**Hand-over after customer visit: audio component stand with four shelves**

The customer sells hi-fi by mail order and wants a free-standing stand for separate units. The top shelf usually takes a turntable. Expected volume is 20,000 a year.

**What goes on it**
- Units up to 430 mm wide, 400 mm deep and 18 kg, one on any or every shelf.
- Clear height of at least 200 mm in two bays and 150 mm in the third. The owner should be able to choose which bay is the low one.
- Amplifiers run warm and have cables at the back, so air and hands must get in.

**Size and look**
- Floor space up to 700 x 550 mm; top surface 700 to 900 mm above the floor.
- Shelves must look thin (8 mm at most at the edge) and flat (less than 2 mm sag under load).
- The top surface must be plain, with nothing showing or standing proud.

**Delivery and building**
- Sent flat-packed by parcel: no part over 800 mm, and under 20 kg without packing.
- Two adults build it at home without tools.

**Use**
- Heated living room, hard level floor.
- It must not fall when tilted 10 degrees in any direction, either empty or with the heaviest unit on top only.
- Fully loaded, it must take a 100 N sideways push at the top shelf without its joints opening.
- People will lift it by the top shelf when it is empty.

**Cost**
- EUR 60 at the factory gate, packed.

**Who makes it**
A flat-pack furniture factory. It has board cutting and edging, moulding, welding, sawing, turning, wire and tube work, presses, powder coating and packing. It buys from glass works, platers, foundries, fastener makers, timber mills and foam suppliers.

---

**What the units and the people ask**

I design each shelf for 200 N, a little above the 18 kg unit. Four loaded shelves and the stand's own 172 N make 972 N, or 243 N a column. The 100 N push gives each column 25 N of side load.

**1. Thin shelves that stay flat: 5 mm tempered glass**

- At the 8 mm limit, fibreboard would sag nearly 5 mm.
- Flat steel sheet of 2 mm weighs 4.3 kg a shelf against 3.4 kg for the glass. That takes the stand over 20 kg, and it also sags more than 4 mm.
- Glass of 5 mm sags about 0.9 mm under 200 N and its own weight: 0.75 mm along the 480 mm span plus 0.16 mm across the 335 mm span, taken as strips.
- Glass of 4 mm would sag about 1.7 mm, which leaves little for a unit on narrow feet. Glass of 6 mm adds 2.7 kg and uses up the mass limit.

Each shelf is 600 x 455 mm with 10 mm corners. Black enamel underneath hides what is fixed there. The glass is drilled and ground before tempering, since it cannot be cut afterwards.

**2. Four columns that let a 430 mm unit through**

The columns stand on centres of 480 x 335 mm, 60 mm in from the edges. The widest thing on them is 40 mm across, so 440 mm stays clear. Moving them in by more than 5 mm a side would stop the unit. The inset also leaves 54 mm of glass between each hole and the nearest edge. All four sides stay open for air and cables.

**3. One rod per column instead of many joints**

- Welded side frames need no clamping, but their shelf supports are fixed, so the owner could not choose which bay is the low one.
- Full-length legs with shelf brackets need a 38 mm hole in the glass and a fastener at every bracket.
- Spacers screwed to one another need a thread at each of 24 ends.

I choose a plain rod through loose spacers, with one thread at the top and one in the foot. Tightening the foot clamps spacers and shelves together. The rod takes only the pull; the weight goes down through the tubes.

The rod is 8 mm low-carbon steel, 715 mm long, so it fits the parcel in one piece. At 600 N the M8 thread sees 600 / 36.6 = 16 MPa. A 6 mm rod would also hold, but it bends three times as easily while glass is being lowered over it.

**4. A plain top: blind discs bonded underneath**

Holes and cap nuts would show on the top, so each rod screws into a 40 x 18 mm aluminium disc bonded under the glass. The thread is blind, so the rod cannot press on the glass and glue cannot reach the thread. The rod stops 5.5 mm from the glass, with 8.8 mm engaged behind its chamfer.

The rod pulls the disc down and the spacer pushes it up, so the clamp force closes inside the disc and not in the bond. Lifting the empty stand hangs about 140 N on four faces of 39 mm: 140 / 4,780 = 0.03 MPa.

**5. Spacers that can change places**

The spacers are 233 and 177 mm long over their caps. Their ends are alike, so the short set fits any bay and the rods stay the same. The cost aim decides the tube: one welded steel section, 38 x 0.8 mm, sawn to 223, 167 and 79 mm, rather than turned columns. One cap serves all 24 spacer ends.

The cap does four jobs:
- Its 5 mm rim keeps cut steel off the glass.
- Its collar, 10.6 mm across and 2 mm high, centres the 12 mm glass hole and keeps the rod from touching the glass.
- Its 8.5 mm hole centres the spacer on the rod.
- Its webs form a funnel, so the rod finds the far hole unseen.

The rims are ABS, which creeps less than polypropylene. The lowest ones carry about 780 N on the tube's end: 780 / 93.5 = 8 MPa.

**6. Tightening without a tool: the foot is the nut**

The foot tube is the handle. A nylon plug grips it with seven ring ribs and is moulded round a steel insert. The insert's hexagon takes the torque and its 30 mm flange takes the pull.

With friction of 0.2, a hand torque of 2.5 N m gives about 2,500 / 4.1 = 610 N; I count on 600 N throughout. The 4.1 mm is the sum of thread lead, thread friction and plug-face friction. The plug is relieved inside 22 mm, which keeps pressure away from the hole in the glass. Seven millimetres of thread stay spare for length errors and creep.

A polypropylene cap closes the foot. It carries no clamp force, so creep matters less there.

**Making 20,000 a year**

- Shelves: bought cut, ground, drilled, enamelled and tempered.
- Discs: turned from bar, tapped, parted, faced on the bond side and anodised.
- Rods: wire straightened, cut, turned down at the ends and chamfered, threads rolled, zinc plated.
- Tubes: sawn square and powder coated, with the bore kept free of powder. The ribs crush to suit a bore of 36.4 ±0.3 mm.
- Caps and plugs: injection moulded, with drafted walls and splits to release the ring ribs.
- Inserts: cold formed, pierced, tapped and zinc plated.
- Rod sleeves: cut from polyethylene tube and packed loose, 0.07 kg a stand. They are not in the model yet.

**Stacking it upside down**

At the factory:
1. Bond four discs to the top shelf with two-part epoxy, in a jig with the lower shelves' hole pattern.
2. Press two caps into each spacer tube.
3. Press a plug and a floor cap into each foot tube.

At home, with the top shelf face down on a cloth:
1. Screw in four rods, either end first, until they stop.
2. Slide on four short spacers. Put the longest sleeves over the rods and lower a shelf over them. Check that it lies flat over the collars, then take the sleeves off.
3. Add four long spacers and a shelf in the same way with the middle sleeves, then repeat with the shortest.
4. Screw on the feet and tighten them evenly by hand.
5. Turn the stand over together, holding the columns.

**Check against the brief**

| Target | Verdict |
|---|---|
| Unit 430 x 400 mm | Met: 440 mm clear at the discs, shelf 455 mm deep |
| Bays 200, 200, 150 mm | Met: 233, 233 and 195 mm; the low bay is 177 mm if moved down |
| Low bay can be moved | Met: the short spacers fit any bay |
| Air and cable access | Met: open on four sides |
| Floor space | Met: 600 x 455 mm, limit 700 x 550 mm |
| Top height | Met: 778 mm, range 700 to 900 mm |
| Edge 8 mm, sag 2 mm | Met: 5 mm and about 0.9 mm with the load spread; 1.23 + 0.32 + 0.13 = 1.7 mm with 18 kg all at the middle |
| 18 kg on every shelf | To be tested: glass stress peaks round the columns |
| Plain top | Met: the top shelf has no holes |
| Longest part 800 mm | Met: 715 mm |
| Under 20 kg | Met: between 17 and 18 kg, of which 13.6 kg is glass |
| No tools, two adults | Met by layout; building to be tested, as is the ring ribs' grip at 2.5 N m: if the tube slips, the plug needs a key |
| Tilt 10 degrees | Met: centre of mass about 435 mm up, atan(167.5 / 435) = 21 degrees; about 13 degrees with only an 18 kg unit on top, 400 mm deep, flush with the front edge and its centre 100 mm up |
| 100 N push | Missed after creep: the shelves bend more easily than the columns, so a joint sees up to 25 N x 778 mm / 4 = 4.9 N m. A rim opens once the force sits 8 mm off centre: (600 + 58 N of weight) x 8 mm = 5.3 N m new, 2.2 N m at 220 N |
| Lifting by the top | To be tested: 0.03 MPa in the bond |
| EUR 60 | Not costed: bought parts, factory work and packing must be priced before release; served by one tube section, one spacer cap and a foot that is also the nut |

**What I accept**

- Six plastic rims in each column creep. I estimate that 600 N falls to about 220 N, which lets joints open under the 100 N push. Tightening the feet again after some weeks should bring it to about 420 N, still too little. This stays open: the stand needs a brace, or rims that creep less and more clamp force.
- There is no brace. Stiffness against sway rests on the clamped joints.
- The feet do not adjust for height, so the floor must be level.
- While a shelf is lowered, its holes pass over the rods; the collars protect the glass only once it is down. A knock on bare steel there can shatter the shelf in someone's hands, so a loose polyethylene sleeve, 10 mm across with a 0.7 mm wall, covers each rod until the shelf is down. Up to 524, 286 and 48 mm of rod stand free for the three shelves, so the box holds four sleeves each of 530, 290 and 55 mm. Spacers and feet do not pass over a sleeve, so none can be left on. How well the sleeves soften a knock is to be tested with the building.
- Holes are placed within 0.5 mm. A collar of 11.4 mm would have only 0.3 mm of clearance all round and could catch even on a well-placed shelf, so the collars on spacer caps and foot plugs are 10.6 mm across and have 0.7 mm. A shelf put down off centre can still rest on one. Hence the check in step 2. If the owner misses it, the feet bend the glass over the collar and may break it. To prevent that, the collars need a longer taper than the 0.5 mm drawn, so that the shelf centres itself.

design.py (build123d, millimetres) builds the pieces and their assembly, and ends with product, the parts list, where each made piece names the folder of its shop programs. Its other words: bodies: what moves as one, the first standing still; joins: how the copies of a body hold; order: each copy with the way it comes from, and how far; carries: the load of its use; yearly: how many are made in a year; spec: the ratings, loads, sizes and flows of such a product.

FILE: design.py
"""Audio component stand: four glass shelves clamped in four columns of capped tubes."""
from math import radians, tan

from build123d import *


# Shelves
SHELF_L = 600
SHELF_W = 455
SHELF_T = 5
SHELF_R = 10
SHELF_ARRIS = 0.5  # ground on every edge before tempering
SHELF_HOLE = 12  # takes a collar from each side
COLUMN_INSET = 60
COLUMN_X = SHELF_L - 2 * COLUMN_INSET
COLUMN_Y = SHELF_W - 2 * COLUMN_INSET

# Tubes
TUBE_D = 38
TUBE_WALL = 0.8  # cold-sized welded tube
TUBE_BORE = TUBE_D - 2 * TUBE_WALL
SHORT_TUBE = 167
LONG_TUBE = 223
FOOT_TUBE = 79

# Rim and ribbed spigot, common to spacer cap, foot plug and floor cap
RIM_H = 5
WALL = 2.5
DRAFT = 1  # degrees
SPIGOT_D = 35.6  # between the ribs; clears the smallest bore and its weld bead
SPIGOT_BORE = 31.5  # at its narrow end
SPIGOT_L = 18
RIB_PITCH = 5  # ring ribs with a sawtooth section
RIB_GRIP = 0.5  # interference on the diameter; the ribs crush to suit a bore of +-0.3
RIB_LEAD = 1  # length of the flank that leads in
RIB_BACK = 0.1  # length of the flank that holds
ROOT_R = 0.7  # inside corners

# Collar of spacer cap and foot plug: it centres the glass and keeps it off the rod
COLLAR_D = 10.6  # clears a hole that is 0.5 out of place
COLLAR_H = 2
COLLAR_LEAD = 0.5
CAP_HOLE = 8.5  # centres the spacer on the rod

# Spacer cap: its webs and hub slope as a funnel that leads the rod to the hole
HUB_D = 12.5
HUB_H = 7
WEBS = 12  # too close for the rod to drop between them
WEB_T = 1.5
WEB_DRAFT = 0.5  # degrees
MOUTH_LAND = 0.5  # left on the spigot's end

# Floor cap
PAD_H = 8
PAD_TOP_D = 36
PAD_SOLE_D = 32

# Tie rod: ISO M8 x 1.25, alike at both ends
THREAD = 8
PITCH = 1.25
TAP_DRILL = 6.8
ROD_L = 715
ROD_CHAMFER = 1.2
ROD_THREAD = 30

# Anchor disc: tapped blind, so that neither rod nor glue gets through
DISC_D = 40
DISC_T = 18  # holds 10 of thread between recess and run-out
DISC_CHAMFER = 0.5
DISC_FLOOR = 1.5  # between the hole and the bond face
DISC_RECESS = 2.5  # for the cap's collar
DISC_TAP = 14.5  # depth of the tap's tip
ROD_IN_DISC = 12.5  # the rod stops where the full thread ends

# Foot insert: a steel sleeve that takes the rod's pull to a wide flange just under the glass
INSERT_L = 30
INSERT_D = 13
INSERT_FLANGE_D = 30
INSERT_FLANGE_T = 3
INSERT_AF = 14
INSERT_HEX = 6  # length
INSERT_BORE = 8.6  # guides the rod to the thread
INSERT_BORE_L = 19

# Foot plug: moulded round the flange and the hexagon
PLUG_SPIGOT_L = 38  # long enough to bear a side load on the sole
PLUG_BORE = 29.5  # at its narrow end
PLUG_FLOOR = WALL + INSERT_FLANGE_T + WALL
BOSS_D = 20
BOSS_H = PLUG_FLOOR + INSERT_HEX
RELIEF_D = 22  # the plug bears outside this, away from the hole in the glass
RELIEF_H = 0.3

# Heights above the floor
FOOT_H = PAD_H + FOOT_TUBE + 2 * RIM_H
SHELF_PITCH = SHELF_T + LONG_TUBE + 2 * RIM_H
SHELF_Z = [FOOT_H + n * SHELF_PITCH for n in range(3)]  # undersides of the lower shelves
DISC_Z = SHELF_Z[-1] + SHELF_T + SHORT_TUBE + 2 * RIM_H
TOP_Z = DISC_Z + DISC_T

ON_BASE = (Align.CENTER, Align.CENTER, Align.MIN)


def taper(height):
    """What the draft takes off a radius over this height."""
    return height * tan(radians(DRAFT))


def make_top_shelf():
    with BuildPart() as shelf:
        with BuildSketch():
            RectangleRounded(SHELF_L, SHELF_W, SHELF_R)
        extrude(amount=SHELF_T)
        chamfer(shelf.edges().filter_by(Plane.XY), SHELF_ARRIS)
    return shelf.part


def make_lower_shelf():
    with BuildPart() as shelf:
        add(make_top_shelf())
        with GridLocations(COLUMN_X, COLUMN_Y, 2, 2):
            Hole(SHELF_HOLE / 2)
        chamfer(shelf.edges(Select.LAST).filter_by(GeomType.CIRCLE), SHELF_ARRIS)
    return shelf.part


def tube(length):
    with BuildPart() as body:
        with BuildSketch():
            Circle(TUBE_D / 2)
            Circle(TUBE_BORE / 2, mode=Mode.SUBTRACT)
        extrude(amount=length)
    return body.part


def make_short_tube():
    return tube(SHORT_TUBE)


def make_long_tube():
    return tube(LONG_TUBE)


def make_foot_tube():
    return tube(FOOT_TUBE)


def ribbed_ring(length=SPIGOT_L, bore=SPIGOT_BORE):
    """A rim on z = 0, and a spigot whose crush ribs grip the tube's bore."""
    top = RIM_H + length
    root, crest = SPIGOT_D / 2, (TUBE_BORE + RIB_GRIP) / 2
    with BuildPart() as ring:
        with BuildSketch(Plane.XZ):
            Polygon((bore / 2, 0), (TUBE_D / 2 - taper(RIM_H), 0), (TUBE_D / 2, RIM_H), (root, RIM_H), (root, top),
                    (bore / 2 + taper(top), top), align=None)
            with Locations([(0, z) for z in range(RIM_H + RIB_PITCH, top, RIB_PITCH)]):
                Polygon((root, -RIB_BACK), (crest, 0), (root, RIB_LEAD), align=None)
        revolve(axis=Axis.Z)
    return ring.part


def collar():
    """It reaches from inside the cap's floor to below z = 0, into the hole in the glass."""
    with BuildPart() as boss:
        with Locations((0, 0, -COLLAR_H)):
            Cylinder(COLLAR_D / 2, COLLAR_H + WALL, align=ON_BASE)
        chamfer(boss.edges().sort_by(Axis.Z)[0], COLLAR_LEAD)
    return boss.part


def make_spacer_cap():
    top = RIM_H + SPIGOT_L
    inner, outer = HUB_D / 2 - WEB_T, SPIGOT_BORE / 2 + WEB_T
    entry = CAP_HOLE / 2 + taper(COLLAR_H + RIM_H)
    mouth = SPIGOT_D / 2 - MOUTH_LAND
    with BuildPart() as cap:
        add(ribbed_ring())
        Cylinder(outer, WALL, align=ON_BASE)
        Cone(HUB_D / 2 + taper(HUB_H), HUB_D / 2, HUB_H, align=ON_BASE)
        with BuildSketch(Plane.XY.offset(WALL)):
            with PolarLocations((inner + outer) / 2, WEBS):
                Rectangle(outer - inner, WEB_T)
        extrude(amount=top - WALL, taper=WEB_DRAFT)
        add(collar())
        with BuildSketch(Plane.XZ):
            Polygon((0, -COLLAR_H), (entry, -COLLAR_H), (CAP_HOLE / 2, RIM_H), (mouth, top), (0, top), align=None)
        revolve(axis=Axis.Z, mode=Mode.SUBTRACT)
        fillet(cap.edges().filter_by_position(Axis.Z, WALL, WALL), ROOT_R)
    return cap.part


def make_foot_insert():
    with BuildPart() as insert:
        Cylinder(INSERT_FLANGE_D / 2, INSERT_FLANGE_T, align=ON_BASE)
        with BuildSketch(Plane.XY.offset(INSERT_FLANGE_T)):
            RegularPolygon(INSERT_AF / 2, 6, major_radius=False)
        extrude(amount=INSERT_HEX)
        Cylinder(INSERT_D / 2, INSERT_L, align=ON_BASE)
        Cylinder(INSERT_BORE / 2, INSERT_BORE_L, align=ON_BASE, mode=Mode.SUBTRACT)
        with Locations((0, 0, INSERT_BORE_L)):  # the thread's lead-in
            Cone(INSERT_BORE / 2, 0, INSERT_BORE / 2, align=ON_BASE, mode=Mode.SUBTRACT)
        Hole(THREAD / 2)
    return insert.part


def plug_body():
    """The foot plug's outside, with no room yet for the insert and the rod."""
    with BuildPart() as body:
        add(ribbed_ring(PLUG_SPIGOT_L, PLUG_BORE))
        Cylinder(SPIGOT_BORE / 2, PLUG_FLOOR, align=ON_BASE)
        Cone(BOSS_D / 2 + taper(BOSS_H), BOSS_D / 2, BOSS_H, align=ON_BASE)
        fillet(body.edges().filter_by_position(Axis.Z, PLUG_FLOOR, PLUG_FLOOR), ROOT_R)
        Cone(RELIEF_D / 2, RELIEF_D / 2 - RELIEF_H, RELIEF_H, align=ON_BASE, mode=Mode.SUBTRACT)
        add(collar())
    return body.part


def make_foot_plug():
    """The tube turns the plug by its press fit, the boss turns the hexagon, and the buried flange is held both ways."""
    with BuildPart() as plug:
        add(plug_body())
        Hole(CAP_HOLE / 2)
        with Locations((0, 0, WALL)):
            add(make_foot_insert(), mode=Mode.SUBTRACT)
            Cylinder(INSERT_D / 2, INSERT_L, align=ON_BASE, mode=Mode.SUBTRACT)
    return plug.part


def make_floor_cap():
    with BuildPart() as cap:
        Cone(PAD_SOLE_D / 2, PAD_TOP_D / 2, PAD_H, align=ON_BASE)
        with Locations((0, 0, WALL)):  # the pad is cored from above
            Cone(PAD_SOLE_D / 2 - WALL, SPIGOT_BORE / 2, PAD_H - WALL, align=ON_BASE, mode=Mode.SUBTRACT)
        fillet(cap.edges().filter_by_position(Axis.Z, WALL, WALL), ROOT_R)
        with Locations((0, 0, PAD_H)):
            add(ribbed_ring())
    return cap.part


def make_anchor_disc():
    with BuildPart() as disc:
        Cylinder(DISC_D / 2, DISC_T, align=ON_BASE)
        chamfer(disc.edges().filter_by(GeomType.CIRCLE), DISC_CHAMFER)
        with Locations(Plane.XY.reverse()):
            CounterBoreHole(THREAD / 2, SHELF_HOLE / 2, DISC_RECESS, DISC_TAP)
            Hole(TAP_DRILL / 2, DISC_T - DISC_FLOOR)
    return disc.part


def make_tie_rod():
    with BuildPart() as rod:
        Cylinder(THREAD / 2, ROD_L, align=ON_BASE)
        chamfer(rod.edges().filter_by(GeomType.CIRCLE), ROD_CHAMFER)
    return rod.part


COLUMNS = [(x * COLUMN_X / 2, y * COLUMN_Y / 2) for y in (-1, 1) for x in (-1, 1)]


def on_columns(*heights, flipped=False):
    """A place in each column at each height."""
    return [Location((x, y, z), (180 if flipped else 0, 0, 0)) for z in heights for x, y in COLUMNS]


if __name__ == "__main__":
    top_shelf, lower_shelf = make_top_shelf(), make_lower_shelf()
    short_tube, long_tube, foot_tube = make_short_tube(), make_long_tube(), make_foot_tube()
    spacer_cap, foot_plug, floor_cap = make_spacer_cap(), make_foot_plug(), make_floor_cap()
    anchor_disc, tie_rod, foot_insert = make_anchor_disc(), make_tie_rod(), make_foot_insert()
    bay_floors = [z + SHELF_T for z in SHELF_Z]
    tube_z = [z + RIM_H for z in bay_floors]
    cap_places = on_columns(*bay_floors) + on_columns(*SHELF_Z[1:], DISC_Z, flipped=True)
    assembly = Compound(children=[
        Location((0, 0, TOP_Z)) * top_shelf,  # Top shelf-1
        *[Location((0, 0, z)) * lower_shelf for z in SHELF_Z],  # Lower shelf
        *[place * anchor_disc for place in on_columns(DISC_Z)],  # Anchor disc
        *[place * tie_rod for place in on_columns(DISC_Z + ROD_IN_DISC - ROD_L)],  # Tie rod
        *[place * long_tube for place in on_columns(*tube_z[:2])],  # Long tube
        *[place * short_tube for place in on_columns(tube_z[2])],  # Short tube
        *[place * spacer_cap for place in cap_places],  # Spacer cap
        *[place * foot_tube for place in on_columns(PAD_H + RIM_H)],  # Foot tube
        *[place * foot_plug for place in on_columns(FOOT_H, flipped=True)],  # Foot plug
        *[place * foot_insert for place in on_columns(FOOT_H - WALL, flipped=True)],  # Foot insert
        *[place * floor_cap for place in on_columns(0)],  # Floor cap
    ])

UP, DOWN = [0, 0, 1], [0, 0, -1]
CORNERS = range(1, len(COLUMNS) + 1)
SPACER_TUBES = [f"Long tube-{n}" for n in range(1, 9)] + [f"Short tube-{n}" for n in CORNERS]
SPACERS = [(name, f"Spacer cap-{n}", f"Spacer cap-{n + len(SPACER_TUBES)}")  # tube, lower cap, upper cap
           for n, name in enumerate(SPACER_TUBES, 1)]
SHELVES = ["Top shelf-1", "Lower shelf-1", "Lower shelf-2", "Lower shelf-3"]


def put(copies, way, travel):
    return {"put": copies, "from": way, "travel": travel}


def assembly_order():
    """The stand is stacked on its upturned top shelf, so everything comes from the floor's side."""
    # Rods and feet are screwed on along these straight moves
    steps = [{"put": ["Top shelf-1"]},
             put([f"Anchor disc-{n}" for n in CORNERS], DOWN, 2 * DISC_T),
             put([f"Tie rod-{n}" for n in CORNERS], DOWN, 2 * DISC_T)]
    for bay in (3, 2, 1):
        for n in CORNERS:
            name, lower_cap, upper_cap = SPACERS[(bay - 1) * len(COLUMNS) + n - 1]
            steps += [{"group": f"spacer {bay}.{n}",
                       "steps": [{"put": [name]}, put([lower_cap], DOWN, 30), put([upper_cap], UP, 30)]},
                      put([f"@spacer {bay}.{n}"], DOWN, ROD_L)]
        steps.append(put([f"Lower shelf-{bay}"], DOWN, ROD_L))
    # The plug is moulded round its insert, not pushed on to it
    for n in CORNERS:
        steps += [{"group": f"plug {n}", "steps": [{"put": [f"Foot insert-{n}"]}, put([f"Foot plug-{n}"], UP, 40)]},
                  {"group": f"foot {n}", "steps": [{"put": [f"Foot tube-{n}"]}, put([f"@plug {n}"], UP, 50),
                                                   put([f"Floor cap-{n}"], DOWN, 30)]},
                  put([f"@foot {n}"], DOWN, 60)]
    return steps


def m8(male, start, end):
    return {"male": male, "d": THREAD, "pitch": PITCH, "from": [0, 0, start], "to": [0, 0, end]}


GLASS = f"tempered glass {SHELF_L} x {SHELF_W} x {SHELF_T}, polished edges, black underneath"
TUBE = {"material": "mild steel S235", "finish": "silver grey paint"}  # powder coat

product = {
    "name": "Audio component stand with four shelves",
    "yearly": 20000,
    "pieces": {
        # The glass is clear, with black enamel fired on its underside; the finish covers all faces
        "Top shelf": {"bought": GLASS, "material": "glass", "finish": "black paint", "grams": 3410},
        "Lower shelf": {"bought": f"{GLASS}, four holes of {SHELF_HOLE} placed within 0.5", "material": "glass",
                        "finish": "black paint", "grams": 3405},
        "Anchor disc": {"folder": "anchor_disc", "material": "aluminium 6061-T6", "finish": "aluminium",
                        "threads": [m8(False, DISC_RECESS, DISC_TAP)]},
        "Tie rod": {"folder": "tie_rod", "material": "mild steel S235", "finish": "zinc steel",
                    "threads": [m8(True, 0, ROD_THREAD), m8(True, ROD_L - ROD_THREAD, ROD_L)]},
        "Long tube": {"folder": "long_tube", **TUBE},
        "Short tube": {"folder": "short_tube", **TUBE},
        "Foot tube": {"folder": "foot_tube", **TUBE},
        "Spacer cap": {"folder": "spacer_cap", "material": "ABS", "finish": "grey plastic"},
        "Foot plug": {"folder": "foot_plug", "material": "PA6", "finish": "grey plastic"},
        "Foot insert": {"folder": "foot_insert", "material": "cold-heading steel C10C", "finish": "zinc steel",
                        "threads": [m8(False, INSERT_BORE_L, INSERT_L)]},
        "Floor cap": {"folder": "floor_cap", "material": "PP", "finish": "grey plastic"},
    },
    "bodies": {"stand": SHELVES},
    # The tie rods clamp the lower shelves and the spacers between discs and feet; no join says so
    "joins": [
        *[[f"Anchor disc-{n}", "Top shelf-1", "glue"] for n in CORNERS],  # two-part epoxy, set in a jig
        *[[cap, name, "press"] for name, *caps in SPACERS for cap in caps],
        *[[f"Foot plug-{n}", f"Foot insert-{n}", "overmould"] for n in CORNERS],
        *[[f"{end}-{n}", f"Foot tube-{n}", "press"] for n in CORNERS for end in ("Foot plug", "Floor cap")],
    ],
    "order": assembly_order(),
    "carries": [{"on": [shelf], "newtons": 200} for shelf in SHELVES],
    "spec": {"size": [SHELF_L, SHELF_W, 770], "grams": 17200},
}
